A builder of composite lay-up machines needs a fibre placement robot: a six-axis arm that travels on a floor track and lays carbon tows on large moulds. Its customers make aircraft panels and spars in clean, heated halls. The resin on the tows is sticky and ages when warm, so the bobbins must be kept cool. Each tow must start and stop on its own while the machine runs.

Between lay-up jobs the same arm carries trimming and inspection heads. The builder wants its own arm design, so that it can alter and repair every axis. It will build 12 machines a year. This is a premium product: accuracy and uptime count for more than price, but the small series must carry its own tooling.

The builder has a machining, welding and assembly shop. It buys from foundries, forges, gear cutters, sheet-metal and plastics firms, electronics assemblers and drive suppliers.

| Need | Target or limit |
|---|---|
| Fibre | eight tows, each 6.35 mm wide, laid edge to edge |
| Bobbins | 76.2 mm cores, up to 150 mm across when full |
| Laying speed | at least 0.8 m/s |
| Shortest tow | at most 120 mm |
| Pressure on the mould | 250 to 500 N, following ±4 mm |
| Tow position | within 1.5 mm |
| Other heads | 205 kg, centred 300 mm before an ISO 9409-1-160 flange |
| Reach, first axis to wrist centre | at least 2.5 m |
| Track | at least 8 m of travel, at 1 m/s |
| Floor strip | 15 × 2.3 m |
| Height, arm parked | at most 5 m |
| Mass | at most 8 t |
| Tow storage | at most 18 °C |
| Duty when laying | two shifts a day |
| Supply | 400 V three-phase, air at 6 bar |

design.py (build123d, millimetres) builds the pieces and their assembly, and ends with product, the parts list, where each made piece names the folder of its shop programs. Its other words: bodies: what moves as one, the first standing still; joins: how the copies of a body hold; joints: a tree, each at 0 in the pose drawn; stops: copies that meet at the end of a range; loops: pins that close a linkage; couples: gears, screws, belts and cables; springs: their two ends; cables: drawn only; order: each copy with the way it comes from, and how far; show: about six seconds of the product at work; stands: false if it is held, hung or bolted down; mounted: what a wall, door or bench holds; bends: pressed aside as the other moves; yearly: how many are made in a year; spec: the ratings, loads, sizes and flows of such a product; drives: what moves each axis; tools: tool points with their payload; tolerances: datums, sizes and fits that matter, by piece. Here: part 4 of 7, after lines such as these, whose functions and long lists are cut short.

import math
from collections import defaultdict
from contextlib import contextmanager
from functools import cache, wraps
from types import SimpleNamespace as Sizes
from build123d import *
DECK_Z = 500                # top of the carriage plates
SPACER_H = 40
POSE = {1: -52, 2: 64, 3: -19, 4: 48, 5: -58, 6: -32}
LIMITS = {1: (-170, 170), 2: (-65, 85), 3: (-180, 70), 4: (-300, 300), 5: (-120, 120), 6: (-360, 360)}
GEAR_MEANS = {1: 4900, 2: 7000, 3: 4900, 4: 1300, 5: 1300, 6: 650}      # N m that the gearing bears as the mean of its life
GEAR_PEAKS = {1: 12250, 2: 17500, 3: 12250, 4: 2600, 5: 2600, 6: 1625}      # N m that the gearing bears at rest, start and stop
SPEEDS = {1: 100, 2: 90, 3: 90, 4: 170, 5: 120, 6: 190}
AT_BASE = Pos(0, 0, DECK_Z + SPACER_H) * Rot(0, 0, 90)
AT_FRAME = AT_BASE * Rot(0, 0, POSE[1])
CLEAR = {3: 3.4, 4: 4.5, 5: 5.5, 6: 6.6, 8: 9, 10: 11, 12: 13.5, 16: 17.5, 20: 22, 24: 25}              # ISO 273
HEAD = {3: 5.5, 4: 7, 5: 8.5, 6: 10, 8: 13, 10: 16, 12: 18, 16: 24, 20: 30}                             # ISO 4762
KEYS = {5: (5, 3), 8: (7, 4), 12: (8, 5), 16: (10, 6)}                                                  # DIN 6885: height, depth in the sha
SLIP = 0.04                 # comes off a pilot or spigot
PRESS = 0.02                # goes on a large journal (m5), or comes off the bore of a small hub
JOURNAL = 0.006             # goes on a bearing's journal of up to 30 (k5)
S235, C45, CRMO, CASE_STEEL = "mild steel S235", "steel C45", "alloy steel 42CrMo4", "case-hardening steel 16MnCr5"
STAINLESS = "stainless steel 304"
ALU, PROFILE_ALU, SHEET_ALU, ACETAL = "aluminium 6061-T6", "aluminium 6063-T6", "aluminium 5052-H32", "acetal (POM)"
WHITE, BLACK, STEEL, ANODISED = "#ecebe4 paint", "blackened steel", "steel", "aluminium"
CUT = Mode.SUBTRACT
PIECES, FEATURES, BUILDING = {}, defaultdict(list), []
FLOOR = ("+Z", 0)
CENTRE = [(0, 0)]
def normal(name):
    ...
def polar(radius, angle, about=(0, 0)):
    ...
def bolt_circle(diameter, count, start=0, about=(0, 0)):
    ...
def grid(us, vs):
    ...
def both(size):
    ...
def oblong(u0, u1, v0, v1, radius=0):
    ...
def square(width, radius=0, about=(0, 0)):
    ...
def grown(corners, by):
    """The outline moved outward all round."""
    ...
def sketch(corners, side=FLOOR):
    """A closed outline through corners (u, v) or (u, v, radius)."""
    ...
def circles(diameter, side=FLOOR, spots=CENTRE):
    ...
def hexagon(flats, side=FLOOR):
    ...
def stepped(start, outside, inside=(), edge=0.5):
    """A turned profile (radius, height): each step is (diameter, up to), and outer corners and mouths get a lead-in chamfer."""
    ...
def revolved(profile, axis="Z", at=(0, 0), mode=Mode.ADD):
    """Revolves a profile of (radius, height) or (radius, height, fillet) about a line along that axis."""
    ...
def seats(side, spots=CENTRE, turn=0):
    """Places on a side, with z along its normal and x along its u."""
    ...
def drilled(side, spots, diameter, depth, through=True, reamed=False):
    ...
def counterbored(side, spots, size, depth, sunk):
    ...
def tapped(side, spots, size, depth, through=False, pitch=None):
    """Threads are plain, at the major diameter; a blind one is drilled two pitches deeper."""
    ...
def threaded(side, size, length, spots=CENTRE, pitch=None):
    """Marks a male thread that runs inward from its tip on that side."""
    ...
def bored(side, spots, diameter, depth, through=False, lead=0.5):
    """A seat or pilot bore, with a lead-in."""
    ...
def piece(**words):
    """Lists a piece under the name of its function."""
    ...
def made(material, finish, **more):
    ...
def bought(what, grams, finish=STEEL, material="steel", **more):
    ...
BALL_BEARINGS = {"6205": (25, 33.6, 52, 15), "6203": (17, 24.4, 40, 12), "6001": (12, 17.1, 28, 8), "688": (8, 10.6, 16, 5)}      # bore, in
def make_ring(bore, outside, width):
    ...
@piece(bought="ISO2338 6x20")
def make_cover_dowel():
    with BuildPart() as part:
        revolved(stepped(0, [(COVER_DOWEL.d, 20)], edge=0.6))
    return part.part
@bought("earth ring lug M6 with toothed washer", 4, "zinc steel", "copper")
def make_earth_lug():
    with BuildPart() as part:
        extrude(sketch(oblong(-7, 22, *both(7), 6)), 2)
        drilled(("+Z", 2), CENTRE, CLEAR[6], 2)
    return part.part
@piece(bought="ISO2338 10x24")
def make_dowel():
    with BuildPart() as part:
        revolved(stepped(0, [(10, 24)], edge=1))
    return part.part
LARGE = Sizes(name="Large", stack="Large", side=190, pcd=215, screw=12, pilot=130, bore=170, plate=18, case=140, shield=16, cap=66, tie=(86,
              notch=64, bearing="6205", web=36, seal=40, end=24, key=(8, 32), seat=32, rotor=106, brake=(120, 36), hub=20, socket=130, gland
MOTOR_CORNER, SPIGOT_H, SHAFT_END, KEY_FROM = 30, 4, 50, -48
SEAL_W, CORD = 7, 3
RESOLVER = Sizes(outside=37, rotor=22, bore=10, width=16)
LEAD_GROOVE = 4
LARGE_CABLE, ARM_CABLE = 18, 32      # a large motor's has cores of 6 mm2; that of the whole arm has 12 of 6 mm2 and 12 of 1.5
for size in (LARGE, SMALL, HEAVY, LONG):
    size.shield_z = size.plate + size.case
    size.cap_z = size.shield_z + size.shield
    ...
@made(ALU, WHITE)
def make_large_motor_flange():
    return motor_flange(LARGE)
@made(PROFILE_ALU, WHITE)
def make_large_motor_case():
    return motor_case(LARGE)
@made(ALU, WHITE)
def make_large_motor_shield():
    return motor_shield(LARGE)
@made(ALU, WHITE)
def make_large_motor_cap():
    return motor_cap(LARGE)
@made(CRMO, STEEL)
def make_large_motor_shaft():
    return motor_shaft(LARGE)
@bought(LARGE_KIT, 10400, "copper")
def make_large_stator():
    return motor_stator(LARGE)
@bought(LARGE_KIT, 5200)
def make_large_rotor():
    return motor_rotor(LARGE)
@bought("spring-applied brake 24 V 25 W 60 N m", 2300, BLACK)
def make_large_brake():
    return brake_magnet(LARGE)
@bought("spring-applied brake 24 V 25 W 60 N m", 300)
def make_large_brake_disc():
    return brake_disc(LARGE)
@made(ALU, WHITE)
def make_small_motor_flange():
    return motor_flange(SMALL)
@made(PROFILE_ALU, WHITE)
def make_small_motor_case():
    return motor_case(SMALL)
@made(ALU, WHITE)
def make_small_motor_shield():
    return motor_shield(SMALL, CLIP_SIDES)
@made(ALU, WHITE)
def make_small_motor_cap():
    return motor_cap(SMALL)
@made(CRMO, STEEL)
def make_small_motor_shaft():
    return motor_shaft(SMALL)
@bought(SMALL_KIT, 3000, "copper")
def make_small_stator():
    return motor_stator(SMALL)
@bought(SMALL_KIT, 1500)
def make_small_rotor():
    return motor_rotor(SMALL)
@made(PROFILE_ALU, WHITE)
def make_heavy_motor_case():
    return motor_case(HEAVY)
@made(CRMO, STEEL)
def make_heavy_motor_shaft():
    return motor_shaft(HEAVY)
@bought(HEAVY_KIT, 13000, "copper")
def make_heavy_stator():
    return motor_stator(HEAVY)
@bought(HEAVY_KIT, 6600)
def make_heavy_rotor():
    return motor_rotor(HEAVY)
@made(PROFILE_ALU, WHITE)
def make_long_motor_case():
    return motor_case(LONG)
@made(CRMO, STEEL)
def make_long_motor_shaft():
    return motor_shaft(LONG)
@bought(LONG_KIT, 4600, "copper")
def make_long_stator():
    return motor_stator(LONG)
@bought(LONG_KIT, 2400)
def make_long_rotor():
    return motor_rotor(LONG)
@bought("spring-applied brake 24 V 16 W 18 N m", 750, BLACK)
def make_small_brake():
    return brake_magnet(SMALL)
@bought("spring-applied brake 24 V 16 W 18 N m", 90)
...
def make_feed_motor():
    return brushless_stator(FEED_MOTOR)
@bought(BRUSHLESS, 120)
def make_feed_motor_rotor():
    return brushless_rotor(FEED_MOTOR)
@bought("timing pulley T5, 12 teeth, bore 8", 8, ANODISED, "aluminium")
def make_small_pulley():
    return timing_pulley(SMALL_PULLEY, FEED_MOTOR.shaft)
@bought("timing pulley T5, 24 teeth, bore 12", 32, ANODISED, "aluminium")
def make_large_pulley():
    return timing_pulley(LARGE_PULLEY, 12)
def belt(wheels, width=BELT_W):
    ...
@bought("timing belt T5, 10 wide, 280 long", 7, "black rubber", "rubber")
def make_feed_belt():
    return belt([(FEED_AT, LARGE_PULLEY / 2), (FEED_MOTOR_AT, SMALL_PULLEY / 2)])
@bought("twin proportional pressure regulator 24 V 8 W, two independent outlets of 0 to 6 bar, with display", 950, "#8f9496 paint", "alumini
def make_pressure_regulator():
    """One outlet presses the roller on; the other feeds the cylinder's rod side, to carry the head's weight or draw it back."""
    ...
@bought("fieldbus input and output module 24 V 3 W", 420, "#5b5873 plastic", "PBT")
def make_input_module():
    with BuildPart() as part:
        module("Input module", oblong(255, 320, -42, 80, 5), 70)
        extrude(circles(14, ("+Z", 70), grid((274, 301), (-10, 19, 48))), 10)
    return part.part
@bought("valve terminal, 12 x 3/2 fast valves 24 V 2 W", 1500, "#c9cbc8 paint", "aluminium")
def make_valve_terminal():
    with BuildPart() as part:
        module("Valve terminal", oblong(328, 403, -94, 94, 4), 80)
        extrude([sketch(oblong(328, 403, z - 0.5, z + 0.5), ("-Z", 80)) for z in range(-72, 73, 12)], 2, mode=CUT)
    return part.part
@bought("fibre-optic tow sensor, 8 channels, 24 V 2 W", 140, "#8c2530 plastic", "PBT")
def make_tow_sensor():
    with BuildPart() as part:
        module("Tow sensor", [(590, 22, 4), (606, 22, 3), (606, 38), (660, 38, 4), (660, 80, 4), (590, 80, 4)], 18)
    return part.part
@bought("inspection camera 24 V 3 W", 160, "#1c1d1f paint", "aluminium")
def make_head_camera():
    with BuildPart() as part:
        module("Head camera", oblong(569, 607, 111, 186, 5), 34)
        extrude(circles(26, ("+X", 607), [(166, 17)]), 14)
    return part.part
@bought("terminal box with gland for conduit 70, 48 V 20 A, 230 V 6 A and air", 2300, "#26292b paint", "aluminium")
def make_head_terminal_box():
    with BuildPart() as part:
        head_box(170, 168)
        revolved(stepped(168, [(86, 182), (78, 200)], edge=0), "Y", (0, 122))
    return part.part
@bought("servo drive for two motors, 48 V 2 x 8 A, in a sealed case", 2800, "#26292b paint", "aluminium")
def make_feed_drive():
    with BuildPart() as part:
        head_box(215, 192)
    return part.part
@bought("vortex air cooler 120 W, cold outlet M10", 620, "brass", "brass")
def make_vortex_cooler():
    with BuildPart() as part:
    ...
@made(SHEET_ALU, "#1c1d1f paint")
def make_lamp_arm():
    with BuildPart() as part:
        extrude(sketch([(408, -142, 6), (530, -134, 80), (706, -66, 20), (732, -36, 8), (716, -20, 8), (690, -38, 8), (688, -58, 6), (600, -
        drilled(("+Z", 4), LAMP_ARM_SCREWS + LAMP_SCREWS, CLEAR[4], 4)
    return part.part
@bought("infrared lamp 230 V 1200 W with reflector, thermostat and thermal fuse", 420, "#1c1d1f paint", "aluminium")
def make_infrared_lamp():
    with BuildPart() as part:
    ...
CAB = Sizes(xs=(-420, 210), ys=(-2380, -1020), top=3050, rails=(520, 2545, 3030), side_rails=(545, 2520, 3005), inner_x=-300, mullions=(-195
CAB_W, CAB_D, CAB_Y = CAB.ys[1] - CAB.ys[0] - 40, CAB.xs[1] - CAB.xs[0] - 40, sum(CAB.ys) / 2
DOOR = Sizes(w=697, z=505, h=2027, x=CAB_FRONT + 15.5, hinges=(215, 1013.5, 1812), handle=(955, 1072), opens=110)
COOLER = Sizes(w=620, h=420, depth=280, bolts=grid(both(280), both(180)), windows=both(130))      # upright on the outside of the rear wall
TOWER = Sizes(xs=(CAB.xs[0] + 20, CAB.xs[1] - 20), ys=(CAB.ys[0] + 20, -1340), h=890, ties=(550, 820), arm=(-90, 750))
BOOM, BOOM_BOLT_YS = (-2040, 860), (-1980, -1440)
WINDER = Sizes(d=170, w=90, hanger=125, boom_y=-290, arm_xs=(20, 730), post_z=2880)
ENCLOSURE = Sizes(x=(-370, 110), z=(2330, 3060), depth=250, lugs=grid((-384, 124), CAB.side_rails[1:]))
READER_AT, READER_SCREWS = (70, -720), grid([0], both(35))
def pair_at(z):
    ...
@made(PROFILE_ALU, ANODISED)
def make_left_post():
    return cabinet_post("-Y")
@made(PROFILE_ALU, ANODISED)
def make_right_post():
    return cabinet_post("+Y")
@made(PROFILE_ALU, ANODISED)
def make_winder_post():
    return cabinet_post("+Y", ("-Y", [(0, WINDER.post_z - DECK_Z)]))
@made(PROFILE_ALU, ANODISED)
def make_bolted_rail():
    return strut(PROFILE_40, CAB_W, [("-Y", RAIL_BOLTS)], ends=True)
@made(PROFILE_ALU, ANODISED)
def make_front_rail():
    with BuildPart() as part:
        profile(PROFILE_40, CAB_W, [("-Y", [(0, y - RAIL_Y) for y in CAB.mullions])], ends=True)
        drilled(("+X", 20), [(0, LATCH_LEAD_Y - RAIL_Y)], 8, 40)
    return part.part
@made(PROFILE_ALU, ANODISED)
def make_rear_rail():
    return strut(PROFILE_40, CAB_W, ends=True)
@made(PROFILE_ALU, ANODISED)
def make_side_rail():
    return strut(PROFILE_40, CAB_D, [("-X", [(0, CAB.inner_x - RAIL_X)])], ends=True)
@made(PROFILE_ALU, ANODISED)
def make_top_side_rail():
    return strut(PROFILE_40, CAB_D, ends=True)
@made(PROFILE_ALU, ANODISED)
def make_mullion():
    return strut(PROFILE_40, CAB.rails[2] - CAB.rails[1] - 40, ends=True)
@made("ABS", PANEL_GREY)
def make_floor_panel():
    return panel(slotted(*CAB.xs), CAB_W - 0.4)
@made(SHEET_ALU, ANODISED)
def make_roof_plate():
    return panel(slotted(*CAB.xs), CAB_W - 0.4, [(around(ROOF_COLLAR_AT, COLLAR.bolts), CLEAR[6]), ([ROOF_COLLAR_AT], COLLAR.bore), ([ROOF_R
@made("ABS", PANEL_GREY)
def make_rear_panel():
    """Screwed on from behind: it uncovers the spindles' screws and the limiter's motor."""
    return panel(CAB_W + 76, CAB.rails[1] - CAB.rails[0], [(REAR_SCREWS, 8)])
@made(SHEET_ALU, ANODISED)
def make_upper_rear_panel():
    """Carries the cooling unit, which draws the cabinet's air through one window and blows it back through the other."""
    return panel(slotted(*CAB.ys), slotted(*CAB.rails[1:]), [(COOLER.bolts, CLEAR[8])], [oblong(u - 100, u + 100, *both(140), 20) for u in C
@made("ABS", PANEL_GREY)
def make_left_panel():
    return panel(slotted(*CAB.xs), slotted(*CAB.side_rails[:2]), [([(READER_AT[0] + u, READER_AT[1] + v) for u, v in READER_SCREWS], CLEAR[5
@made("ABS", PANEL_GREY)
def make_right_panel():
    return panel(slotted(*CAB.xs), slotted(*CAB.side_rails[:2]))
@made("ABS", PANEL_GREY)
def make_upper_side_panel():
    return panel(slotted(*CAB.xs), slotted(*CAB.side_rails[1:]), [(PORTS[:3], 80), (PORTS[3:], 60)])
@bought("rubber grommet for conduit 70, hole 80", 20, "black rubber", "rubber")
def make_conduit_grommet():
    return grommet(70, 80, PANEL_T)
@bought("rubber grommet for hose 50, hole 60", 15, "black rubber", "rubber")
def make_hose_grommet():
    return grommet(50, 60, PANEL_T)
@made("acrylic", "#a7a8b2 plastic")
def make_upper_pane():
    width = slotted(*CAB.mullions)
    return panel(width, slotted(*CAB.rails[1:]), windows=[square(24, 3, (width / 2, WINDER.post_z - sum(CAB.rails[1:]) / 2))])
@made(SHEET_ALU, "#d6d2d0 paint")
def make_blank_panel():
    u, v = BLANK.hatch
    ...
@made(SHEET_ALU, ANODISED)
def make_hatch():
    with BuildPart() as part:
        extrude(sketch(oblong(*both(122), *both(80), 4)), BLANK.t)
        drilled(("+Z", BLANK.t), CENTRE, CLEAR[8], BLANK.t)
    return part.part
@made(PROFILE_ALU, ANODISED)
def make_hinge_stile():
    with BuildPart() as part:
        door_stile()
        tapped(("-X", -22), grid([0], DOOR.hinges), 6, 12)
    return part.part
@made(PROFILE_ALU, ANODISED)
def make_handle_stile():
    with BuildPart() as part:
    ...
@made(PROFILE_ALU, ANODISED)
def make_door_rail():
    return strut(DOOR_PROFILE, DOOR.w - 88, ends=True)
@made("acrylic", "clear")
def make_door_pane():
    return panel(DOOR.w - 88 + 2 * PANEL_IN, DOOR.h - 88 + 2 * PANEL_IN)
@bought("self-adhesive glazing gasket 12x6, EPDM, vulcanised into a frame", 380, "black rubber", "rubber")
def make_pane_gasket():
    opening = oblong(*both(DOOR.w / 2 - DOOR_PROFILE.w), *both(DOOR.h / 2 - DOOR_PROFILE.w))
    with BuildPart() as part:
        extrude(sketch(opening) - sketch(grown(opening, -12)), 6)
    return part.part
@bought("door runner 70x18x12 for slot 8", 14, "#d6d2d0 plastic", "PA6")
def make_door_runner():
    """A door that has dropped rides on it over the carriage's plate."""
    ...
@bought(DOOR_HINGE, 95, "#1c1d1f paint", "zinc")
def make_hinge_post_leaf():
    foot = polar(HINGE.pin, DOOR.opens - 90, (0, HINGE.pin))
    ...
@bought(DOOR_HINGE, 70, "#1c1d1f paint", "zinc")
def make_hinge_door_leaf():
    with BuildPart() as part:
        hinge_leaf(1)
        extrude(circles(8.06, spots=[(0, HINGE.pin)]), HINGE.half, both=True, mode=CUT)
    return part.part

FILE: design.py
@bought("bow handle 117, threads M6", 60, "black plastic", "PA6")
def make_door_handle():
    z0, z1 = DOOR.handle
    with BuildPart() as part:
        extrude(sketch([(0, z0 - 9), (48, z0 - 9, 16), (48, z1 + 9, 16), (0, z1 + 9), (0, z1 - 9), (36, z1 - 9, 7), (36, z0 + 9, 7), (0, z0 + 9)], ("+X", 0)), 9, both=True)
        tapped(("-Y", 0), grid([0], DOOR.handle), 6, 13)
    return part.part


@bought("magnetic double-door latch with two coded safety switches, 24 V", 150, "#d6d2d0 plastic", "PBT")
def make_door_latch():
    with BuildPart() as part:
        extrude(sketch(oblong(*both(55), DOOR.z + DOOR.h + 0.5 - CAB.rails[1], 12, 3)), 26)
        counterbored(("+Z", 26), CENTRE, 6, 26, 20)
    return part.part


@piece(bought="MAGNET 8x5")
def make_door_magnet():
    with BuildPart() as part:
        extrude(circles(8), 5)
    return part.part


@bought("slot nut M8 for slot 8", 9, "zinc steel")
def make_large_slot_nut():
    return slot_nut(8)


def tower_post(flank):
    return strut(PROFILE_80, TOWER.h, [(flank, pair_at(40)), ("+X", [p for z in TOWER.ties for p in pair_at(z)])], ends="top")


@made(PROFILE_ALU, ANODISED)
def make_left_tower_post():
    return tower_post("-Y")


@made(PROFILE_ALU, ANODISED)
def make_right_tower_post():
    return tower_post("+Y")


SILL_LENGTH = TOWER.ys[1] - TOWER.ys[0] - 80
SILL_BOLTS = grid([20], (80, SILL_LENGTH / 2, SILL_LENGTH - 80))
BEAM_BOLTS = pair_at(40) + pair_at(SILL_LENGTH + 120)
ARM_BOLTS = pair_at(BOOM[1] - BOOM[0] - 40)
BOOM_BOLTS = [(0, y - BOOM[0]) for y in BOOM_BOLT_YS]


@made(PROFILE_ALU, ANODISED)
def make_tower_sill():
    return strut(PROFILE_80, SILL_LENGTH, [("-Y", SILL_BOLTS)], ends=True)


@made(PROFILE_ALU, ANODISED)
def make_tower_tie():
    return strut(PROFILE_80, TOWER.xs[1] - TOWER.xs[0] - 80, ends=True)


@made(PROFILE_ALU, ANODISED)
def make_tower_beam():
    with BuildPart() as part:
        profile(PROFILE_80, SILL_LENGTH + 160, [("-Y", BEAM_BOLTS)])
        drilled(("-Y", -40), [(0, y - TOWER.ys[0] + 40) for y in BOOM_BOLT_YS], CLEAR[8], 80)
    return part.part


@made(PROFILE_ALU, ANODISED)
def make_boom():
    with BuildPart() as part:
        profile(PROFILE_80, BOOM[1] - BOOM[0], [("-Y", ARM_BOLTS + [(20, WINDER.boom_y - BOOM[0])])])
        drilled(("-Y", -40), BOOM_BOLTS, CLEAR[8], 80)
    return part.part


@made(PROFILE_ALU, ANODISED)
def make_boom_arm():
    return strut(PROFILE_80, TOWER.arm[1] - TOWER.arm[0], [("+Y", grid([20], WINDER.arm_xs))])


@bought("spring cable winder 6 to 10 kg, 2.5 m, hanger M8", 3300, "#34486e paint", "aluminium")
def make_cable_winder():
    r, half = WINDER.d / 2, WINDER.w / 2
    with BuildPart() as part:
        revolved([(0, -half - 8), (24, -half - 8, 3), (26, -half), (r, 6 - half, 22), (r, half - 6, 22), (26, half), (24, half + 8, 3), (0, half + 8)], "X", (0, WINDER.hanger))
        revolved(stepped(0, [(30, 24), (16, WINDER.hanger)]))
        tapped(("-Z", 0), CENTRE, 8, 19)
    return part.part


@bought("wall enclosure 480x730x250, wired: supplies 24 V 20 A and 48 V 20 A, fuses, contactors, thyristor power controller 10 A, safety relay, fieldbus station", 32000, "#b4bfd2 paint")
def make_electrical_enclosure():
    (x0, x1), top = ENCLOSURE.x, ("-Z", ENCLOSURE.depth - 18)
    with BuildPart() as part:
        extrude(sketch(oblong(x0, x1, *ENCLOSURE.z, 6)), ENCLOSURE.depth)
        extrude(sketch(oblong(x0, x1, *ENCLOSURE.z), top) - sketch(grown(oblong(x0, x1, *ENCLOSURE.z), -6), top), 3, mode=CUT)
        extrude([sketch(oblong(x0 - 26, x1 + 26, z - 16, z + 16, 6)) for z in CAB.side_rails[1:]], 3)
        drilled(("+Z", 3), ENCLOSURE.lugs, CLEAR[6], 3)
    return part.part


@bought("barcode reader 24 V 2 W", 210, "black plastic", "ABS")
def make_barcode_reader():
    with BuildPart() as part:
        extrude(sketch(oblong(*both(36), *both(56), 8)), 26)
        tapped(("-Z", 0), READER_SCREWS, 5, 10)
    return part.part


@bought("wall-mounted cooling unit 230 V 600 W with thermostat and condensate evaporator, 15 C", 34000, "#c9cbc8 paint")
def make_cooling_unit():
    """Its condenser takes the room's air in through one grille and out through the other."""
    with BuildPart() as part:
        extrude(sketch(oblong(*both(COOLER.w / 2), *both(COOLER.h / 2), 12)), COOLER.depth)
        extrude([sketch(oblong(u - 110, u + 110, v - 8, v + 8, 8), ("-Z", COOLER.depth)) for u, v in grid(COOLER.windows, range(-160, 161, 40))], 10, mode=CUT)
        tapped(("-Z", 0), COOLER.bolts, 8, 16)
    return part.part


# ---------------------------------------------------------------- Creel works; u runs along the back plate from its middle, v up from the floor
AT_CREEL = seats(("+X", CAB.inner_x + 20), [(CAB_Y, 0)])[0]
STATION_PITCH = 160
BOBBIN_D = STATION_PITCH - 10      # a full one, 3.2 kg: it clears its neighbour by 10 and its take-up by 19
STATIONS = [(-150 + hand * STATION_PITCH / 2, 733 + 305 * row, hand) for row in range(4) for hand in both(1)]
TAKE_UP, DANCER_PIVOT, DANCER_ROLLER = (70, 90), (45, -75), (135, -95)      # from the mandrel, outward and up
DANCER_LIFT, DANCER_WINDOW = 16, 40
DANCER_T, DANCER_SHOULDER = 9.8, 10.2      # the arm is milled on both faces, for 0.4 of end play on its pivot
MANDREL = Sizes(d=75, drum=104, pulley=100, seat=68, length=235, cap=15)      # takes a 3 inch core
# An empty take-up would wind the film of a bobbin 170 across, so it always pulls, and its elastic belt slips.
TAKE_UP_D, TAKE_UP_PULLEY, ROLLER_LENGTH = 40, 22, 225
LIMITER = Sizes(d=80, lands=84, band=(10, 1), pitch=89, motor=(450, 2350.5))
CREEL_LANES = [SIDE_T + 60 + TOW * (2 * k + 1) for k in range(2 * TOWS)]
LIMITER_SPOTS = [(450, 1980 + LIMITER.pitch * k) for k in (3, 2, 1, 0)] + [(536, 1897)] + [(622, 1980 + LIMITER.pitch * k) for k in range(3)]
LIMITER_HANDS = (-1, 1, -1, 1, 1, 1, -1, 1)
LIMITER_MOTOR = Sizes(side=60, length=112, pilot=50, shaft=12, screw=5, bolts=bolt_circle(70, 4, 45))
RETURN_SPOTS = [(-230, 2340), (330, 2340)]
ANCHOR = Sizes(at=(560, 2430), t=10, mounts=grid(both(52), both(42)), h=20, vibrator=(44, 0), rows=(-26, 2))
FAN_AT, FAN_BOLTS = (20, 1935), grid(both(52.5), both(52.5))
CLIMATE_AT, CLIMATE_SCREWS = (-270, 2150), grid(both(80), [0])
PLATE_BOLTS = grid([y - CAB_Y for _, y in CREEL_BOLTS[:3]], CAB.side_rails[:2])
SPINDLE_SEAT, SPINDLE_END, SPINDLE_BOLTS = 36, 70, bolt_circle(64, 3, 90)
SPINDLE_HOUSING = Sizes(d=74, back=-40)
# A mandrel's brake comes on with its tow's clamp, and stops a full bobbin from 1 m/s within 35 of tow; the dancer stores 51.
MANDREL_BRAKE = Sizes(d=54, flange=2, magnet=20, length=24, bore=15)
CREEL_EARTH = (-560, 2440)


def by_station(offset):
    return [(u + hand * offset[0], v + offset[1]) for u, v, hand in STATIONS]


def dancer_window():
    """The hole in which the head of the dancer's screw finds its upper stop."""
    reach = math.dist(DANCER_PIVOT, DANCER_ROLLER)
    return polar(reach, bearing_of(DANCER_PIVOT, DANCER_ROLLER) + DANCER_LIFT - 2 * math.degrees(math.asin((DANCER_WINDOW - HEAD[6]) / (4 * reach))), DANCER_PIVOT)


def around(at, spots):
    return [(at[0] + u, at[1] + v) for u, v in spots]


@made(ALU, ANODISED)
def make_creel_back_plate():
    top = ("+Z", SIDE_T)
    with BuildPart() as part:
        extrude(sketch(oblong(*both(CAB_W / 2 - 4), CAB.side_rails[0] - 18, CAB.side_rails[1] + 18, 5)), SIDE_T)
        extrude(circles(DANCER_WINDOW, spots=by_station(dancer_window())) + circles(114, spots=[FAN_AT]), SIDE_T, mode=CUT)
        bored(top, by_station((0, 0)) + LIMITER_SPOTS, SPINDLE_SEAT, SIDE_T, through=True)
        bored(top, [LIMITER.motor], LIMITER_MOTOR.pilot + 2, SIDE_T, through=True)      # wide, as its screw holes are, to tighten the belt
        drilled(top, RETURN_SPOTS + around(CLIMATE_AT, CLIMATE_SCREWS), CLEAR[5], SIDE_T)
        drilled(top, by_station(TAKE_UP) + around(LIMITER.motor, LIMITER_MOTOR.bolts), CLEAR[6], SIDE_T)
        tapped(top, [p for at in by_station((0, 0)) + LIMITER_SPOTS for p in around(at, SPINDLE_BOLTS)], 5, SIDE_T, through=True)
        drilled(top, [CLIMATE_AT], 12, SIDE_T)
        tapped(top, by_station(DANCER_PIVOT) + PLATE_BOLTS, 8, SIDE_T, through=True)
        tapped(top, around(ANCHOR.at, ANCHOR.mounts) + [CREEL_EARTH], 6, SIDE_T, through=True)
        tapped(top, around(FAN_AT, FAN_BOLTS), 4, SIDE_T, through=True)
    return part.part


@made(ALU, ANODISED)
def make_spindle_housing():
    back = SPINDLE_HOUSING.back
    with BuildPart() as part:
        revolved(stepped(back, [(SPINDLE_HOUSING.d, 0), (SPINDLE_SEAT - SLIP, SIDE_T)], [(28, back + 8), (24, 2), (28, SIDE_T)]))
        drilled(FLOOR, SPINDLE_BOLTS, CLEAR[5], -back)
    return part.part


BOBBIN_BRAKE = "electromagnetic brake 24 V 10 W 3.6 N m, flange mounted, bore 15"


@bought(BOBBIN_BRAKE, 230, BLACK)
def make_mandrel_brake():
    b = MANDREL_BRAKE
    with BuildPart() as part:
        revolved(stepped(0, [(SPINDLE_HOUSING.d, b.flange), (b.d, b.magnet)], [(26, b.magnet)], edge=0))
        drilled(("+Z", b.flange), SPINDLE_BOLTS, CLEAR[5], b.flange)
    return part.part


@bought(BOBBIN_BRAKE, 100)
def make_mandrel_brake_armature():
    b = MANDREL_BRAKE
    with BuildPart() as part:
        revolved(stepped(4, [(24, b.magnet + 0.2), (b.d, b.length)], [(b.bore, b.length)], edge=0))
    return part.part


@made(CRMO, STEEL)
def make_spindle():
    """Only its two journals are tight in the bearings; the long seat passes through them, and the hubs on it are reamed small."""
    back = SPINDLE_HOUSING.back
    with BuildPart() as part:
        revolved(stepped(back - MANDREL_BRAKE.length, [(MANDREL_BRAKE.bore + PRESS, back), (12 + JOURNAL, back + 9), (11.6, 1), (12 + JOURNAL, SIDE_T), (11.6, SIDE_T + 3), (12, SPINDLE_END)]))
        tapped(("+Z", SPINDLE_END), CENTRE, 5, 13)
    return part.part


@bought("large washer ISO 7093, 5.3x15x1.2", 1.5, "zinc steel")
def make_large_washer():
    return make_ring(5.3, 15, 1.2)


@made(ALU, "#2a3f7d aluminium")
def make_mandrel():
    m = MANDREL
    with BuildPart() as part:
        revolved(stepped(12, [(m.drum, 24), (m.pulley, 32), (m.drum, 35), (m.d, 60), (m.seat - 0.1, m.length)], [(12 - PRESS, SPINDLE_END), (50, m.length)]))
    return part.part


@bought("inflatable sleeve for 3 inch cores, with valve", 150, "#24356b rubber", "rubber")
def make_mandrel_bladder():
    return make_ring(MANDREL.seat, MANDREL.d, MANDREL.length - 60)


@made(ALU, ANODISED)
def make_mandrel_cap():
    with BuildPart() as part:
        revolved(stepped(-14, [(50.08, 0), (MANDREL.d, MANDREL.cap)], [(14, MANDREL.cap)], edge=2))
    return part.part


@made(STAINLESS, STEEL)
def make_cantilever_axle():
    return axle([(15.85, ROLLER_LENGTH)], 6, edge=0)


@made(ACETAL, "#4a4632 plastic")
def make_film_take_up():
    with BuildPart() as part:
        revolved(stepped(0.2, [(TAKE_UP_D, 14), (TAKE_UP_PULLEY, 22), (TAKE_UP_D, ROLLER_LENGTH - 0.2)], [(16, ROLLER_LENGTH - 0.2)]))
    return part.part


@made("brass C360", "brass")
def make_roller_cap():
    with BuildPart() as part:
        revolved(stepped(-13, [(6, -2.5), (4.4, 0), (30, 10)]))
        threaded(("-Z", -13), 6, 10.5)
    return part.part


@bought("elastic flat belt 6x2, 420 long", 6, "#2e7d4f rubber", "rubber")
def make_take_up_belt():
    return belt([((0, 0), MANDREL.pulley / 2), ((math.hypot(*TAKE_UP), 0), TAKE_UP_PULLEY / 2)], 6)


@made("phenolic laminate", "#3b342c plastic")
def make_dancer_arm():
    """Its heel brakes the mandrel until the tow's pull lifts the roller."""
    (px, py), (rx, ry), heel = DANCER_PIVOT, DANCER_ROLLER, -MANDREL.drum / 2
    with BuildPart() as part:
        extrude(sketch([(-14, heel, 5), (-14, heel - 18, 8), (px - 6, py - 19, 20), (rx + 10, ry - 14, 11), (rx + 15, ry + 9, 11), (px + 6, py + 18, 20), (14, heel, 10)]), DANCER_T / 2, both=True)
        drilled(("+Z", DANCER_T / 2), [DANCER_PIVOT], 10.1, DANCER_T)
        drilled(("+Z", DANCER_T / 2), [DANCER_ROLLER], CLEAR[6], DANCER_T)
    return part.part


@bought("shoulder screw ISO 7379 10x10, M8", 20, BLACK)
def make_dancer_pivot():
    with BuildPart() as part:
        revolved(stepped(-SIDE_T, [(8, 0), (10, DANCER_SHOULDER), (16, 17)], edge=0))
        extrude(hexagon(5, ("-Z", 17)), 4, mode=CUT)
        threaded(("-Z", -SIDE_T), 8, SIDE_T)
    return part.part


@made(ACETAL, "#4d4f52 plastic")
def make_dancer_roller():
    with BuildPart() as part:
        revolved(stepped(0.2, [(30, ROLLER_LENGTH - 0.2)], [(16, ROLLER_LENGTH - 0.2)], edge=1))
    return part.part


@made(STAINLESS, STEEL)
def make_return_axle():
    return axle([(7.9, 60 + 4 * TOW * TOWS)], 5, edge=0)


@made(ALU, ANODISED)
def make_return_spacer():
    with BuildPart() as part:
        revolved(stepped(0, [(20, 60)], [(8, 60)]))
    return part.part


@made(ALU, ANODISED)
def make_limiter_cylinder():
    """A groove for each tow keeps its band in the lane."""
    half = LIMITER.band[0] / 2 + 0.2
    grooves = [step for z in CREEL_LANES for step in ((LIMITER.lands, z - half), (LIMITER.d, z + half))]
    with BuildPart() as part:
        revolved(stepped(29, grooves + [(LIMITER.lands, 230)], [(12 - PRESS, SPINDLE_END), (40, 230)]))
    return part.part


@bought("endless polyurethane band 10x1, 252 long, PTFE-lined", 3, "#d8d2b8 rubber", "rubber")
def make_limiter_band():
    """It stands still with its tow while the cylinder slips inside it, and grips once the head pulls."""
    width, thickness = LIMITER.band
    return make_ring(LIMITER.d + 0.1, LIMITER.d + 0.1 + 2 * thickness, width)


LIMITER_SERVO = "brushless servo motor 60 mm with drive, 48 V 400 W 1.3 N m"


@bought(LIMITER_SERVO, 1200, "#1c1d1f paint")
def make_limiter_motor():
    return brushless_stator(LIMITER_MOTOR)


@bought(LIMITER_SERVO, 180)
def make_limiter_motor_rotor():
    return brushless_rotor(LIMITER_MOTOR)


@bought("double-sided timing belt DT5, 10 wide, 1215 long", 35, "black rubber", "rubber")
def make_limiter_belt():
    return belt([(LIMITER.motor, LARGE_PULLEY / 2)] + [(at, hand * LARGE_PULLEY / 2 - BELT_T * (hand < 0)) for at, hand in zip(LIMITER_SPOTS, LIMITER_HANDS)])


@made(ALU, ANODISED)
def make_anchor_plate():
    top = ("+Z", ANCHOR.t)
    with BuildPart() as part:
        extrude(sketch(oblong(*both(64), *both(54), 10)), ANCHOR.t)
        drilled(top, ANCHOR.mounts, CLEAR[6], ANCHOR.t)
        tapped(top, [(row + w, u) for row in ANCHOR.rows for u, w in CASSETTE_TIES], 4, ANCHOR.t, through=True)
        tapped(top, [ANCHOR.vibrator], 8, ANCHOR.t, through=True)
    return part.part


@bought("rubber mount 20x20, stud and thread M6", 14, "black rubber", "rubber")
def make_rubber_mount():
    with BuildPart() as part:
        revolved(stepped(-SIDE_T, [(6, 0), (20, ANCHOR.h)], edge=0))
        threaded(("-Z", -SIDE_T), 6, SIDE_T)
        tapped(("+Z", ANCHOR.h), CENTRE, 6, 8)
    return part.part


@bought("air piston vibrator, 6 bar, stud M8", 110, "#b0392e aluminium", "aluminium")
def make_vibrator():
    with BuildPart() as part:
        revolved(stepped(-ANCHOR.t, [(8, 0), (26, 70)], edge=1))
        threaded(("-Z", -ANCHOR.t), 8, ANCHOR.t)
    return part.part


@bought("fan 120x120x38 with finger guard, 24 V 6 W", 260, "#3a3d3f plastic", "PBT")
def make_creel_fan():
    with BuildPart() as part:
        extrude(sketch(square(120, 6)), 38)
        for radius in (24, 33, 42, 51):
            revolved(oblong(radius, radius + 6, 32, 38), mode=CUT)
        drilled(("+Z", 38), FAN_BOLTS, CLEAR[4], 38)
    return part.part


@bought("sensor unit for tow tension and motion, humidity and temperature, 24 V 5 W", 1900, "#8f9496 paint", "aluminium")
def make_creel_sensor_unit():
    with BuildPart() as part:
        extrude(sketch(oblong(*both(105), *both(88), 8)), 60)
        tapped(("-Z", 0), CLIMATE_SCREWS, 5, 12)
    return part.part

# ================================================================ How it goes together
PLACES, BODIES = defaultdict(list), defaultdict(list)
ORDER, JOINS, JOINTS, COUPLES, DRIVES, STOPS, LOOPS, SPRINGS, BENDS, CABLES, MOTOR_LEADS, HOSES, MOUNTED, TOOLS = ([] for _ in range(14))
BENCH = [ORDER]
WORLD = Location()
UP, DOWN = (0, 0, 1), (0, 0, -1)


def spot(place, *at):
    return [round(v, 3) for v in (place * Pos(*at)).position]


def way(place, name="+Z"):
    return [round(v, 6) for v in (place * Pos(normal(name))).position - place.position]


def on(frame, side, spots=CENTRE, turn=0):
    return [frame * place for place in seats(side, spots, turn)]


def copy_of(name, body, place):
    PLACES[name].append(place)
    BODIES[body].append(f"{name}-{len(PLACES[name])}")
    return BODIES[body][-1]


def step(copies, comes, travel, **how):
    BENCH[-1].append({"put": copies, "from": comes, "travel": travel, **how})
    return copies


def put_all(name, body, places, comes="+Z", travel=100, **how):
    """Puts copies in, from a direction or along an axis of their own."""
    lots = defaultdict(list)
    copies = [copy_of(name, body, place) for place in places]
    for copy, place in zip(copies, places):
        lots[tuple(way(place, comes)) if isinstance(comes, str) else tuple(comes)].append(copy)
    for direction, lot in lots.items():
        step(lot, direction, travel, **how)
    return copies


def put(name, body, place, comes="+Z", travel=100, **how):
    return put_all(name, body, [place], comes, travel, **how)[0]


def put_unit(parts, place, comes="+Z", travel=100):
    """The parts (piece, body) of one bought unit go in together."""
    return step([copy_of(name, body, place) for name, body in parts], way(place, comes), travel)


@contextmanager
def aside(name, comes, travel, **how):
    """What is built on the bench, and then goes in as one."""
    BENCH.append([])
    yield
    steps = BENCH.pop()
    BENCH[-1].append({"group": name, "steps": steps})
    step(["@" + name], comes, travel, **how)

def standard(name, what, **more):
    PIECES[name] = {"bought": what, **more}
    return name


def screws(body, places, size, length, travel=0):
    # Class 12.9, with threadlocker, which also seals the threads that reach into oil; it is no join here
    return put_all(standard(f"Screw M{size}x{length}", f"ISO4762 M{size}x{length}"), body, places, travel=travel or length + 2)


def screws_singly(body, places, size, length):
    for place in places:
        screws(body, [place], size, length)


def set_screws(body, places, size, length):
    return put_all(standard(f"Set screw M{size}x{length}", f"ISO4026 M{size}x{length}"), body, places, travel=length + 2)


def join(kind, first, *others):
    JOINS.extend([first, other, kind] for other in others)
    return first


def key(body, shaft, place, diameter, width, length, z):
    name = standard(f"Key {width}x{length}", f"parallel key DIN 6885 A {width}x{KEYS[width][0]}x{length}", material="steel", finish=STEEL)
    return join("press", put(name, body, place * Pos(diameter / 2 - KEYS[width][1], 0, z), "+X", 10), shaft)


def ball_bearing(number, fixed, turning, place, comes="+Z", travel=60):
    return put_unit([(standard(f"Bearing {number} outer", f"BEARING {number}"), fixed), (standard(f"Bearing {number} inner", f"BEARING {number}"), turning)], place, comes, travel)


def seated(rings, housing, shaft):
    join("press", rings[0], housing)      # an outer ring has a transition fit in a seat of its own size
    join("press", rings[1], shaft)


def lip_seal(body, housing, place, shaft, outside, width, comes="+Z"):
    name = standard(f"Lip seal {shaft}x{outside}x{width}", f"radial shaft seal DIN 3760 {shaft}x{outside}x{width}", material="rubber NBR", finish="black rubber")
    return join("press", put(name, body, place, comes, 60), housing)


def joint(name, fixed, moving, place, axis="+Z", limits=None, kind="hinge", **more):
    JOINTS.append({"name": name, "type": kind, "on": fixed, "moves": moving, "at": spot(place, 0, 0, 0), "axis": way(place, axis), **({"range": limits} if limits else {}), **more})


def cable(diameter, finish, *stretches, among=CABLES):
    """Each stretch is (body, frame, points); a point may end with the axis along which the cable runs there."""
    among.append({"d": diameter, "finish": finish,
                  "through": [[body, spot(frame, *p[:3])] + [way(frame, name) for name in p[3:]] for body, frame, points in stretches for p in points]})


def hose(diameter, finish, *stretches):
    cable(diameter, finish, *stretches, among=HOSES)


def earth(body, place, *route):
    """A stud of its own, and its lead to the earth bar of a box."""
    put("Earth lug", body, place, travel=20)
    screws(body, [place * Pos(0, 0, 2)], 6, 10)
    cable(5, "#9fbf2a rubber", (body, place, [(22, 0, 3, "+X")]), *route)


def wire_motor(m, body, place):
    """From the socket to the winding, and along the stator's groove to the brake and the resolver."""
    x, groove, inlet = m.lead_hole[0], m.bore / 2 - LEAD_GROOVE / 2, m.side / 2 + 5
    cable(7, "black rubber", (body, place, [(inlet, 0, m.socket, "-X"), (m.bore / 2 - LEAD_GROOVE, 0, m.socket, "-X")]), among=MOTOR_LEADS)
    to_brake = [(x, 3, m.cap_z, "+Z"), (min(x, m.brake[0] / 2), 6, m.cap_z + 22)]
    to_resolver = [(x, -3, m.resolver_z - 8, "+Z"), (x - 10, -3, m.resolver_z + 2, "-X"), (RESOLVER.outside / 2, -3, m.resolver_z + 2, "-X")]
    for finish, y, end in (("red rubber", 3, to_brake), ("green rubber", -3, to_resolver)):
        cable(2, finish, (body, place, [(inlet, y, m.socket + 3.5, "-X"), (groove, y, m.socket + 9, "+Z"), (groove, y, m.stator[1] + 5, "+Z"), (x, y, m.shield_z - SPIGOT_H, "+Z")] + end), among=MOTOR_LEADS)


def servo(m, axis, body, place, gear, travel=120, socket=None, gear_z=0, turn=0):
    """Builds a motor with the gear on its shaft, and screws it on. Its rotor turns on a hinge of its own."""
    rotor, size, turned = axis + " rotor", m.name, place * Rot(0, 0, turn)
    journal, _, _, width = BALL_BEARINGS[m.bearing]
    with aside(axis + " motor", way(place), travel):
        flange = put(size + " motor flange", body, place)
        front = ball_bearing(m.bearing, body, rotor, place * Pos(0, 0, m.plate + SPIGOT_H - width))
        shaft = put(m.stack + " motor shaft", rotor, turned)
        magnets = join("press", put(m.stack + " rotor", rotor, place, travel=m.length), shaft)
        with aside(axis + " motor case", way(place), m.length):
            case = put(m.stack + " motor case", body, place * Pos(0, 0, m.plate))
            stator = join("glue", put(m.stack + " stator", body, place, travel=m.length), case)
        screws(body, on(place, ("-Z", m.plate - 8), m.ties), m.tie_screw, 20)
        rear = ball_bearing(m.bearing, body, rotor, place * Pos(0, 0, m.shield_z - SPIGOT_H), travel=100)
        shield = put(size + " motor shield", body, place * Pos(0, 0, m.shield_z))
        seated(front, flange, shaft)
        seated(rear, shield, shaft)
        join("press", put_unit([(size + " brake", body), (size + " brake disc", rotor)], place * Pos(0, 0, m.cap_z))[1], shaft)
        screws(body, on(place, ("+Z", m.cap_z + 21), m.brake_bolts), 5, 35)
        sensor = put_unit([("Resolver stator", body), ("Resolver rotor", rotor)], place * Pos(0, 0, m.resolver_z))
        join("press", sensor[1], shaft)
        join("glue", sensor[0], put(size + " motor cap", body, place * Pos(0, 0, m.cap_z)))
        screws(body, on(place, ("+Z", m.tie_z), m.ties), m.tie_screw, 60)
        # The seal goes in after all that is pressed on from the rear: until then a sleeve through its seat backs the front bearing's inner ring.
        lip_seal(body, flange, place * Pos(0, 0, -SPIGOT_H), journal, m.seal, SEAL_W, "-Z")
        put(standard(f"O ring {m.pilot + 10}x{CORD}", f"ORING {m.pilot + 10}x{CORD}"), body, place * Pos(0, 0, 0.4 * CORD), "-Z", 60)
        key(rotor, shaft, turned, m.end, *m.key, KEY_FROM)
        pinion = join("press", put(gear, rotor, turned * Pos(0, 0, gear_z), "-Z", 60), shaft)
        if not gear_z:
            screws(rotor, on(turned, ("-Z", -SHAFT_END - m.draw[2])), *m.draw[:2], travel=170)
        put(socket or size + " motor socket", body, on(place, ("+X", m.side / 2), [(0, m.socket)], 90)[0], travel=20)
    screws(body, on(place, ("+Z", m.plate), m.bolts), m.screw, {12: 35, 8: 30}[m.screw])
    joint(rotor, body, rotor, place)
    wire_motor(m, body, place)
    return Sizes(by=[stator, magnets], gear=pinion, size=m, plug=place * Pos(m.side / 2 + m.plug[0], 0, m.socket + m.plug[1]))


def driven(axis, motor, gain, speed, gear_mean, gear_peak):
    """gain: the ratio times the gearing's efficiency. The current is limited to what the gearing bears."""
    rated, peak = min(motor.size.rated * gain, gear_mean), min(motor.size.peak * gain, gear_peak)
    DRIVES.append({"joint": axis, "by": motor.by, "rated": round(rated), "peak": round(peak), "speed": speed, "brake": True})


def build_bed():
    for k, y in enumerate(SECTION_YS):
        sides = [Pos(0, y, 0) * Rot(0, 0, turn) for turn in (0, 180)]
        feet = [side * Pos(FOOT.screw_x, dy, 0) for side in sides for dy in both(FOOT_PITCH / 2)]
        with aside(f"bed section {k + 1}", UP, 500):      # MAG fillet welds
            beams = put_all("Beam", "bed", [side * Pos(BEAM.x, 0, BEAM.z + BEAM.h / 2) for side in sides])
            ties = put_all("Cross tie", "bed", [Pos(0, y + dy, TIE.top - TIE.h / 2) for dy in both(FOOT_PITCH / 2)], travel=300)
            for tie in ties:
                join("weld", tie, *beams)
            plates = put_all("Foot plate", "bed", [foot * Pos(0, 0, BEAM.z - FOOT.plate) for foot in feet], "-Z")
            gussets = put_all("Foot gusset", "bed", [on(foot, ("-Y", dy + FOOT.plate / 2), [(BEAM.x + BEAM.w / 2 - FOOT.screw_x, BEAM.z)])[0]
                                                     for foot in feet for dy in both(FOOT.gusset_y)], UP, 300)
            for n, plate in enumerate(plates):
                join("weld", plate, beams[n // 2], *gussets[2 * n:2 * n + 2])
                join("weld", beams[n // 2], *gussets[2 * n:2 * n + 2])
            for n, plate in zip((2 * k + 1, 2 * k), plates[2:]):
                if n in TROUGH.ties:
                    join("weld", put("Trough bearer", "bed", Pos(TROUGH.x, TIE_YS[n], TROUGH.z - BEARER.t), "-Z"), plate)
            if k in (0, SECTIONS - 1):
                join("weld", put("Stop post", "bed", post_place(k > 0)), ties[k > 0])
            MOUNTED.extend(put_all("Levelling foot", "bed", feet, "-Z", 120))
            put_all(standard("Nut M24", "ISO4032 M24"), "bed", [foot * Pos(0, 0, BEAM.z) for foot in feet])
    splices = [place for name, x in (("-X", TIE.length / 2), ("+X", -TIE.length / 2)) for place in seats((name, x), [(y + SECTION / 2, BEAM.z + BEAM.h / 2) for y in SECTION_YS[:-1]])]
    put_all("Splice plate", "bed", splices)
    screws("bed", [place for splice in splices for place in on(splice, ("+Z", 12), SPLICE_HOLES)], 12, 25)
    for y in SECTION_YS:
        put_all("Guideway", "bed", [Pos(0, y, SEAT_Z + GUIDEWAY.h / 2) * Rot(0, 0, turn) * Pos(GUIDEWAY.edge - GUIDEWAY.w / 2, 0, 0) for turn in (0, 180)])
        put("Rack", "bed", Pos(-RACK.line, y, SEAT_Z))
        screws("bed", on(Pos(0, y, 0), ("+Z", GUIDE_TOP - 11), grid(both(GUIDEWAY.screw_x), GUIDEWAY.screws) + grid([-RACK.screw_x], RACK.screws)), 10, 30)
    troughs = [Pos(TROUGH.x, (TIE_YS[k] + TIE_YS[k + 1]) / 2, TROUGH.z) for k in TROUGH.ties[:-1]]
    put_all("Chain trough", "bed", troughs)
    screws("bed", [Pos(TROUGH.x + x, TIE_YS[k + (y > 0)] + y - math.copysign(FOOT_PITCH / 2, y), TROUGH.z + TROUGH.t) for k in TROUGH.ties[:-1] for x, y in TROUGH.holes[::3]], 6, 10)
    inlet = Pos(0, TIE_YS[TROUGH.ties.stop], TIE.top)
    put("Junction box", "bed", inlet)
    screws("bed", on(inlet, ("+Z", 6), JUNCTION.holes), 6, 16)
    earth("bed", on(inlet, FLOOR, [TIE_EARTH], 180)[0], ("bed", inlet, [(JUNCTION.w / 2, 0, 25, "-X")]))
    put_all("Track buffer", "bed", [on(post_place(far), ("+Y", POST.depth / 2), [(0, POST.buffer_z)])[0] for far in (False, True)])
    # The third sensor is the track's reference switch: the tongue of the creel's plate reaches it 70 inside the travel.
    for post, end in ((post_place(False), -15), (post_place(True), 15), (post_place(False) * Rot(0, 0, 180), -40)):
        put("Limit sensor", "bed", on(post, ("+X", POST.w / 2))[0])
        screws("bed", on(post, ("+X", POST.w / 2 + 25), SWITCH_HOLES), 5, 35)
        (lane, y, _), hand, toward = spot(post, POST.w / 2 + 12, 0, 0), math.copysign(1, end), "-Y" if end > 0 else "+Y"
        cable(6, "black rubber", ("bed", Pos(lane, y, TIE.top), [(0, 0, 230, "-Z"), (0, -200 * hand, 20, toward)]), ("bed", inlet, [(lane, end + 85 * hand, 20, toward), (JUNCTION.w / 2, end, 40, "-X")]))


def post_place(far):
    return Pos(POST.x, TIE_YS[-1 if far else 0], TIE.top) * Rot(0, 0, 180 * far)


def along_track(distance):
    """The pinion's turn that takes the carriages so far."""
    return math.degrees(2 * distance / (TRACK_PINION[0] * TRACK_PINION[1]))


def fit_roller_blocks(name, deck):
    e = ECCENTRIC
    for k, block in enumerate(block_places(deck)):
        outward = math.copysign(1, block.position.X)
        hand = round(way(block, "+X")[0] * outward)
        inner = ("-X" if hand > 0 else "+X", -hand * BLOCK.t / 2)
        eccentrics = on(block, inner, [LOWER_ROLLER]) + on(block, ("-Z", BLOCK.knee), [(-hand * SIDE_ROLLER_IN, BLOCK.side_y)])
        with aside(f"{name} block {k + 1}", (outward, 0, 0), 120):
            put("Roller block" if hand > 0 else "Mirrored roller block", "carriage", block)
            put_all("Track roller", "carriage", on(block, inner, [TOP_ROLLER]))
            put_all("Eccentric roller", "carriage", eccentrics)
            put_all("Stud nut", "carriage", [on(place, ("-Z", -e.wall))[0] for place in eccentrics], travel=e.length - e.wall + 2)
            put("Wiper", "carriage", block * (Rot(90, 0, 0) if hand > 0 else Pos(0, -WIPER_T, 0) * Rot(90, 180, 0)), way(block, "-Y"))
            screws("carriage", on(block, ("-Y", -WIPER_T), WIPER_HOLES), 6, 20)


def lay_energy_chain():
    fixed, moving = Pos(TROUGH.x, TIE_YS[TROUGH.ties[-1]] + CHAIN.fixed_y, TROUGH.z), Pos(TROUGH.x, CHAIN.tow_y, DECK_Z + TOW_ARM.h)
    step([copy_of("Chain fixed end", "bed", fixed), copy_of("Chain moving end", "carriage", moving)], UP, 100)
    for body, place in (("bed", fixed), ("carriage", moving)):
        screws(body, on(place, ("+Z", CHAIN.h), CHAIN.screws), 8, 70)
    start, end, inlet = fixed.position.Y - CHAIN.end / 2, CHAIN.tow_y - CHAIN.end / 2, TIE_YS[TROUGH.ties.stop] - JUNCTION.length / 2
    low, high, loop = TROUGH.z + TROUGH.t + CHAIN.h / 2, moving.position.Z + CHAIN.h / 2, (start + end - CHAIN.straight) / 2

    def chain(x):
        return [("bed", WORLD, [(x, start, low, "-Y"), (x, loop, low, "-Y"), (x, loop - (high - low) / 2, (low + high) / 2, "+Z")]), ("carriage", WORLD, [(x, loop, high, "+Y"), (x, end, high, "+Y")])]

    for across in (-CHAIN.h, 0, CHAIN.h):      # the links between the end brackets are drawn as a band
        hose(CHAIN.h, BLACK, *chain(TROUGH.x + across))
    # Side by side: the track's motor, the arm's motors, resolvers and brakes, creel and head supply, air.
    for u, diameter, kind in ((-56, LARGE_CABLE, CABLES), (-28, ARM_CABLE, CABLES), (0, 18, CABLES), (24, 24, CABLES), (52, 28, HOSES)):
        cable(diameter, "black rubber", ("bed", WORLD, [(u, inlet, TIE.top + 40, "-Y"), (-330, start + 450 - u, 30, "-X"), (-700, start + 450 - u, 30, "-X"), (TROUGH.x + u, start + 150, low, "-Y")]),
              *chain(TROUGH.x + u),
              ("carriage", WORLD, [(TROUGH.x + u, end + CHAIN.end, high, "+Y"), (-780, -418 - u, high, "+X"), (-600, -418 - u, high, "+X"), (-455, -418 - u, DECK_Z - DECK.t / 2),
                                   (-330, -440 - u, UNDER_DECK - 60), (-JUNCTION.w / 2, JUNCTION.y - u, UNDER_DECK - 55, "+X")]), among=kind)


def build_carriages():
    frame_z = UNDER_DECK - UNDERFRAME.h / 2
    fit_roller_blocks("Arm carriage", ARM_DECK)
    with aside("Arm carriage plate", UP, 300):      # MAG fillet welds, stress relieved
        plate = put("Arm carriage", "carriage", Pos(0, 0, UNDER_DECK))
        across = put_all("Carriage cross beam", "carriage", [Pos(0, y, frame_z) for y, _ in BASE_FEET[::2]], "-Z")
        along = put_all("Carriage side beam", "carriage", [Pos(x, sum(ARM_DECK) / 2, frame_z) for x in both(UNDERFRAME.x)], "-Z", 150)
        join("weld", plate, *across, *along, put("Tow arm", "carriage", Pos(TROUGH.x, CHAIN.tow_y, DECK_Z + TOW_ARM.h / 2)))
        for beam in along:
            join("weld", beam, *across)
        box = seats(("-Z", UNDER_DECK), [(0, JUNCTION.y)])[0]
        put("Junction box", "carriage", box)
        screws("carriage", on(box, ("+Z", 6), JUNCTION.holes), 6, 16)
    screws("carriage", seats(("+Z", DECK_Z - 16.5), block_screws(ARM_DECK)), 16, 40)
    fit_roller_blocks("Creel carriage", CREEL_DECK)
    with aside("Creel carriage plate", UP, 300):
        put("Creel carriage", "carriage", Pos(0, 0, UNDER_DECK))
        put("Striker", "carriage", Pos(POST.x, STRIKER.y, UNDER_DECK - STRIKER.h / 2), "-Z")
        screws("carriage", seats(("+Z", DECK_Z - 16.5), [(POST.x + x, STRIKER.y) for x in STRIKER.screws]), 16, 40)
    screws("carriage", seats(("+Z", DECK_Z - 16.5), block_screws(CREEL_DECK)), 16, 40)
    for plate, place in zip(("Creel carriage-1", "Arm carriage-1"), seats(("+Z", UNDER_DECK), grid([LINK.x], LINK.ys))):
        join("press", put("Coupling pin", "carriage", place, travel=70), plate)
    put("Coupling link", "carriage", Pos(LINK.x, sum(LINK.ys) / 2, UNDER_DECK - LINK.t), "-Z", 60)
    put_all("Stud nut", "carriage", seats(("-Z", UNDER_DECK - LINK.t - 0.1), grid([LINK.x], LINK.ys)), travel=20)
    earth("carriage", seats(("+Z", DECK_Z), [DECK_EARTH], 180)[0],
          ("carriage", WORLD, [(122, DECK_EARTH[1], DECK_Z - 10, "-Z"), (105, JUNCTION.y - JUNCTION.length / 2, UNDER_DECK - 10, "+Y")]))
    joint("track", "bed", "carriage", Pos(0, 0, GUIDE_TOP), "+Y", TRAVEL, "slide")

    drive = Pos(*DRIVE_AT, 0)
    put("Drive plate", "carriage", drive * Pos(0, 0, DRIVE_PLATE.z))
    screws("carriage", on(drive, ("+Z", DRIVE_PLATE.z + DRIVE_PLATE.t), DRIVE_PLATE.screws), 16, 45)
    pinion_r = TRACK_PINION[0] * TRACK_PINION[1] / 2
    meshed = drive * Rot(0, 0, 180 - along_track((FIRST_SECTION_Y - SECTION / 2 - DRIVE_AT[1]) % RACK_PITCH))
    with aside("track gearbox", UP, 300):
        shaft = step([copy_of("Track gearbox", "carriage", drive), copy_of("Track gearbox shaft", "track pinion", meshed)], UP, 100)[1]
        key("track pinion", shaft, meshed, OUTPUT.d, *OUTPUT.key, OUTPUT.key_z)
        pinion = join("press", put("Track pinion", "track pinion", meshed, "-Z"), shaft)
        put("End washer", "track pinion", on(meshed, ("-Z", PINION_HUB.z0))[0])
        screws("track pinion", on(meshed, ("-Z", PINION_HUB.z0 - PINION_HUB.washer[1])), 12, 35)
    screws("carriage", on(drive, ("+Z", DRIVE_PLATE.z + DRIVE_PLATE.t + 15), DRIVE_PLATE.bolts), 12, 30)
    motor = servo(LARGE, "track", "carriage", drive * Pos(0, 0, TRACK_MOTOR_Z) * Rot(0, 0, -90), "Track sun gear")
    joint("track pinion", "carriage", "track pinion", drive)
    COUPLES.append({"follows": "track", "drive": "track pinion", "ratio": math.radians(pinion_r), "between": ["Rack-2", pinion]})      # all six racks in turn
    COUPLES.append({"follows": "track rotor", "drive": "track pinion", "ratio": TRACK_RATIO, "between": [motor.gear, shaft], "unit": True})
    driven("track pinion", motor, 0.92 * TRACK_RATIO, round(along_track(TRACK_SPEED)), TRACK_MEAN, TRACK_PEAK)

    lay_energy_chain()
    cable(LARGE_CABLE, "black rubber", ("carriage", WORLD, [(-100, JUNCTION.y - JUNCTION.length / 2, UNDER_DECK - 40, "-Y"), (-110, -790, DECK_Z, "+Z"), (-290, -790, 800)]),
          ("carriage", motor.plug, [(10, 65, 100, "-Y"), (0, 0, 35, "-Z"), (0, 0, 0, "-Z")]))


def axis_joint(number, fixed, moving, place, axis):
    joint(f"axis {number}", fixed, moving, place, axis, [limit - POSE[number] for limit in LIMITS[number]])


def reducer(name, r, case_body, carrier_body, place, comes, travel=200):
    parts = [("case", case_body, 0), ("carrier", carrier_body, 0), ("disc", carrier_body, r.discs[0]), ("disc", carrier_body, sum(r.discs) / 2)]
    parts += [("bearing", case_body, z) for z in r.race_zs]
    return step([copy_of(f"{name} reducer {part}", body, place * Pos(0, 0, z)) for part, body, z in parts], way(place, comes), travel)[1]


def geared(number, motor, carrier, ratio):
    COUPLES.append({"follows": f"axis {number} rotor", "drive": f"axis {number}", "ratio": ratio, "between": [motor.gear, carrier], "unit": True})
    driven(f"axis {number}", motor, 0.8 * abs(ratio), SPEEDS[number], GEAR_MEANS[number], GEAR_PEAKS[number])


def roller_bearing(name, fixed, turning, place, comes="+Z", travel=80):
    return put_unit([(name + " bearing outer", fixed), (name + " bearing inner", turning)], place, comes, travel)


def fit_dampers(body, frame, dampers):
    for side, at, turn in dampers:
        place = on(frame, side, [at], turn)[0]
        put("Damper", body, place, travel=20)
        screws(body, on(place, ("+Z", DAMPER.web), DAMPER.screws), 6, 20)


def in_mesh(angle, at, gear, other_at, other):
    """How far the other wheel stands turned, so that its gap meets this one's tooth."""
    line = bearing_of(at, other_at)
    return line + 180 + (180 - (angle - line) * gear[1]) / other[1]


def mesh(follows, drive, pinion, wheel, between):
    COUPLES.append({"follows": follows, "drive": drive, "ratio": -wheel[1] / pinion[1], "between": between})
    return wheel[1] / pinion[1]


def countershaft_ring(ring, body, holder, place, comes="+Z"):
    """These bearings come apart: the inner ring is pressed on its shaft at the bench, and slides into the rollers of the outer one."""
    join("press", put(f"Countershaft bearing {ring}", body, place, comes), holder)


def countershaft(body, shaft_name, wheel_name, place):
    """A pinion shaft with its wheel and its inner rings; gives the place of the cover's bearing too."""
    third, top = shaft_name == "Third shaft", place * Pos(0, 0, COUNTERSHAFT.length - COUNTERSHAFT_BEARING[2])
    with aside(body, way(place), COUNTERSHAFT.length + 30):
        shaft = put(shaft_name, body, place)
        key(body, shaft, place, COUNTERSHAFT.seat, *COUNTERSHAFT.key, COUNTERSHAFT.stage + 2 if third else 18)
        wheel = join("press", put(wheel_name, body, place * (Pos(0, 0, COUNTERSHAFT.stage) if third else Pos(0, 0, 37) * Rot(180, 0, 0))), shaft)
        countershaft_ring("inner", body, shaft, place, "-Z")
        if third:
            countershaft_ring("inner", body, shaft, top)
    return shaft, wheel, top


def fit_harness_clamp(body, place, travel=100):
    put("Harness clamp", body, place, travel=travel)
    screws(body, on(place, ("+Z", HARNESS_CLAMP.t), HARNESS_CLAMP.screws), 6, 30, travel)


# Flange sealant closes the machined joints of all oil rooms; it and the oil are left out
def build_base():
    put_all("Base spacer", "carriage", on(AT_BASE, ("+Z", -SPACER_H), BASE_FEET))
    put("Base", "carriage", AT_BASE, travel=300)
    put_all(standard("Bolt M24x110", "ISO4017 M24x110"), "carriage", on(AT_BASE, ("+Z", BASE.foot_seat), BASE_FEET), travel=400)
    put("Stop pin", "carriage", AT_BASE * Pos(*STOP_PIN_AT, STOP_PIN.mouth))
    set_screws("carriage", on(AT_BASE, ("+Y", STOP_PIN_AT[1] + STOP_PIN.d / 2 - SLIP + 20), [(0, STOP_PIN.screw_z)]), 10, 20)
    plate = on(AT_BASE, ("+X", BASE.bulkhead - 3))[0]
    with aside("connector plate", way(AT_BASE, "-X"), 200):
        put("Connector plate", "carriage", plate)
        put_all("Base socket", "carriage", on(plate, ("-Z", 0), CONNECTORS))
        put_all("Socket nut", "carriage", on(plate, ("+Z", 3), CONNECTORS))
        put_all("Clamp spacer", "carriage", on(plate, ("+Z", 3), CLAMP_SPACERS))
        screws("carriage", on(plate, ("-Z", 0), CLAMP_SPACERS), 6, 16)
        fit_harness_clamp("carriage", plate * Pos(*CONNECTORS[0], 3 + HARNESS_CLAMP.spacer[1]))
    screws("carriage", on(plate, ("-Z", 0), CONNECTOR_SCREWS), 6, 16, 200)
    lid = AT_BASE * Pos(0, 0, BASE.box_top)
    boards = on(lid, ("-Z", 2 - STANDOFF[1]), BOARD_SPOTS)
    with aside("base lid", UP, 100):
        sheet = put("Base lid", "carriage", lid)
        join("press", sheet, *put_all("Standoff", "carriage", [p for board in boards for p in on(board, ("+Z", -STANDOFF[1]), BOARD.holes)], UP))
        put_all("Brake button", "carriage", on(lid, ("+Z", LID_T), BRAKE_BUTTONS))
        put_all("Button nut", "carriage", on(lid, ("-Z", 0), BRAKE_BUTTONS))
        put("Button guard", "carriage", lid * Pos(0, 0, LID_T))
        screws("carriage", on(lid, ("+Z", LID_T + GUARD.t), GUARD.screws), 4, 20)
        for name, board in zip(("Measuring board", "Brake release board"), boards):
            put(name, "carriage", board)
            screws("carriage", on(board, ("+Z", BOARD.t), BOARD.holes), 3, 8)
    screws("carriage", on(lid, ("+Z", LID_T), BASE_LID_SCREWS), 6, 16)
    earth("carriage", on(lid, FLOOR, [BASE_EARTH], 180)[0],
          ("carriage", WORLD, [(190, -745, DECK_Z + 235, "-Z"), (122, -762, DECK_Z - 10, "-Z"), (105, JUNCTION.y - JUNCTION.length / 2, UNDER_DECK - 20, "+Y")]))


def build_axis_1():
    r, place = REDUCERS[1], AT_BASE * Pos(0, 0, BASE.seat - PILOT_DEPTH)
    carrier = reducer("Base", r, "frame", "carriage", place, "+Z")
    PLACES["Base reducer case"][0] *= Rot(0, 0, POSE[1])
    screws("carriage", on(place, ("+Z", r.grip), r.carrier_bolts), 16, 130)
    ring = put("Gear ring", "frame", AT_FRAME)
    screws("frame", on(AT_FRAME, ("+Z", RING.z0 + RING.floor), r.case_bolts), 12, 40, 130)
    join("press", ring, *put_all("Dowel", "frame", on(AT_FRAME, ("+Z", RING.z1 - 14), RING.dowels)))
    tube = join("press", put("Base cable tube", "carriage", AT_BASE), carrier)
    rings = roller_bearing("Centre", "centre gear", "carriage", AT_BASE * Pos(0, 0, CENTRE_GEAR_Z[1] - CENTRE_BEARING[2]))
    centre = put("Base centre gear", "centre gear", AT_FRAME)
    seated(rings, centre, tube)
    with aside("turning frame", UP, 200):
        frame = put("Turning frame", "frame", AT_FRAME)
        lip_seal("frame", frame, AT_FRAME * Pos(0, 0, RING.z1), CABLE_TUBE.d, CABLE_TUBE.d + 20, 12, "-Z")
        put_all("Oil plug", "frame", on(AT_FRAME, ("+Z", FRAME.floor), FRAME_OIL_PLUGS), travel=20)
        fit_dampers("frame", AT_FRAME, SHOULDER_DAMPERS)
    screws_singly("frame", on(AT_FRAME, ("-Z", RING.z1 - RING.flange), RING.bolts), 12, 40)
    fit_harness_clamp("frame", AT_FRAME * Pos(0, 0, FRAME.floor) * Rot(0, 0, 180), 700)
    motor = servo(LARGE, "axis 1", "frame", AT_FRAME * Pos(*MOTOR_1_AT, MOTOR_1_Z) * Rot(0, 0, 180), "Base input gear", 700)
    axis_joint(1, "carriage", "frame", AT_FRAME, "+Z")
    joint("centre gear", "carriage", "centre gear", AT_BASE * Pos(0, 0, CENTRE_GEAR_Z[1]))
    COUPLES.append({"follows": "centre gear", "drive": "axis 1", "ratio": 1 - r.ratio, "between": [centre, "Base reducer case-1"], "unit": True})
    COUPLES.append({"follows": "axis 1 rotor", "drive": "centre gear", "ratio": CENTRE_GEAR_RATIO * r.ratio / (1 - r.ratio), "between": [motor.gear, centre], "unit": True})
    driven("axis 1", motor, 0.8 * r.ratio * CENTRE_GEAR_RATIO, SPEEDS[1], GEAR_MEANS[1], GEAR_PEAKS[1])
    return motor
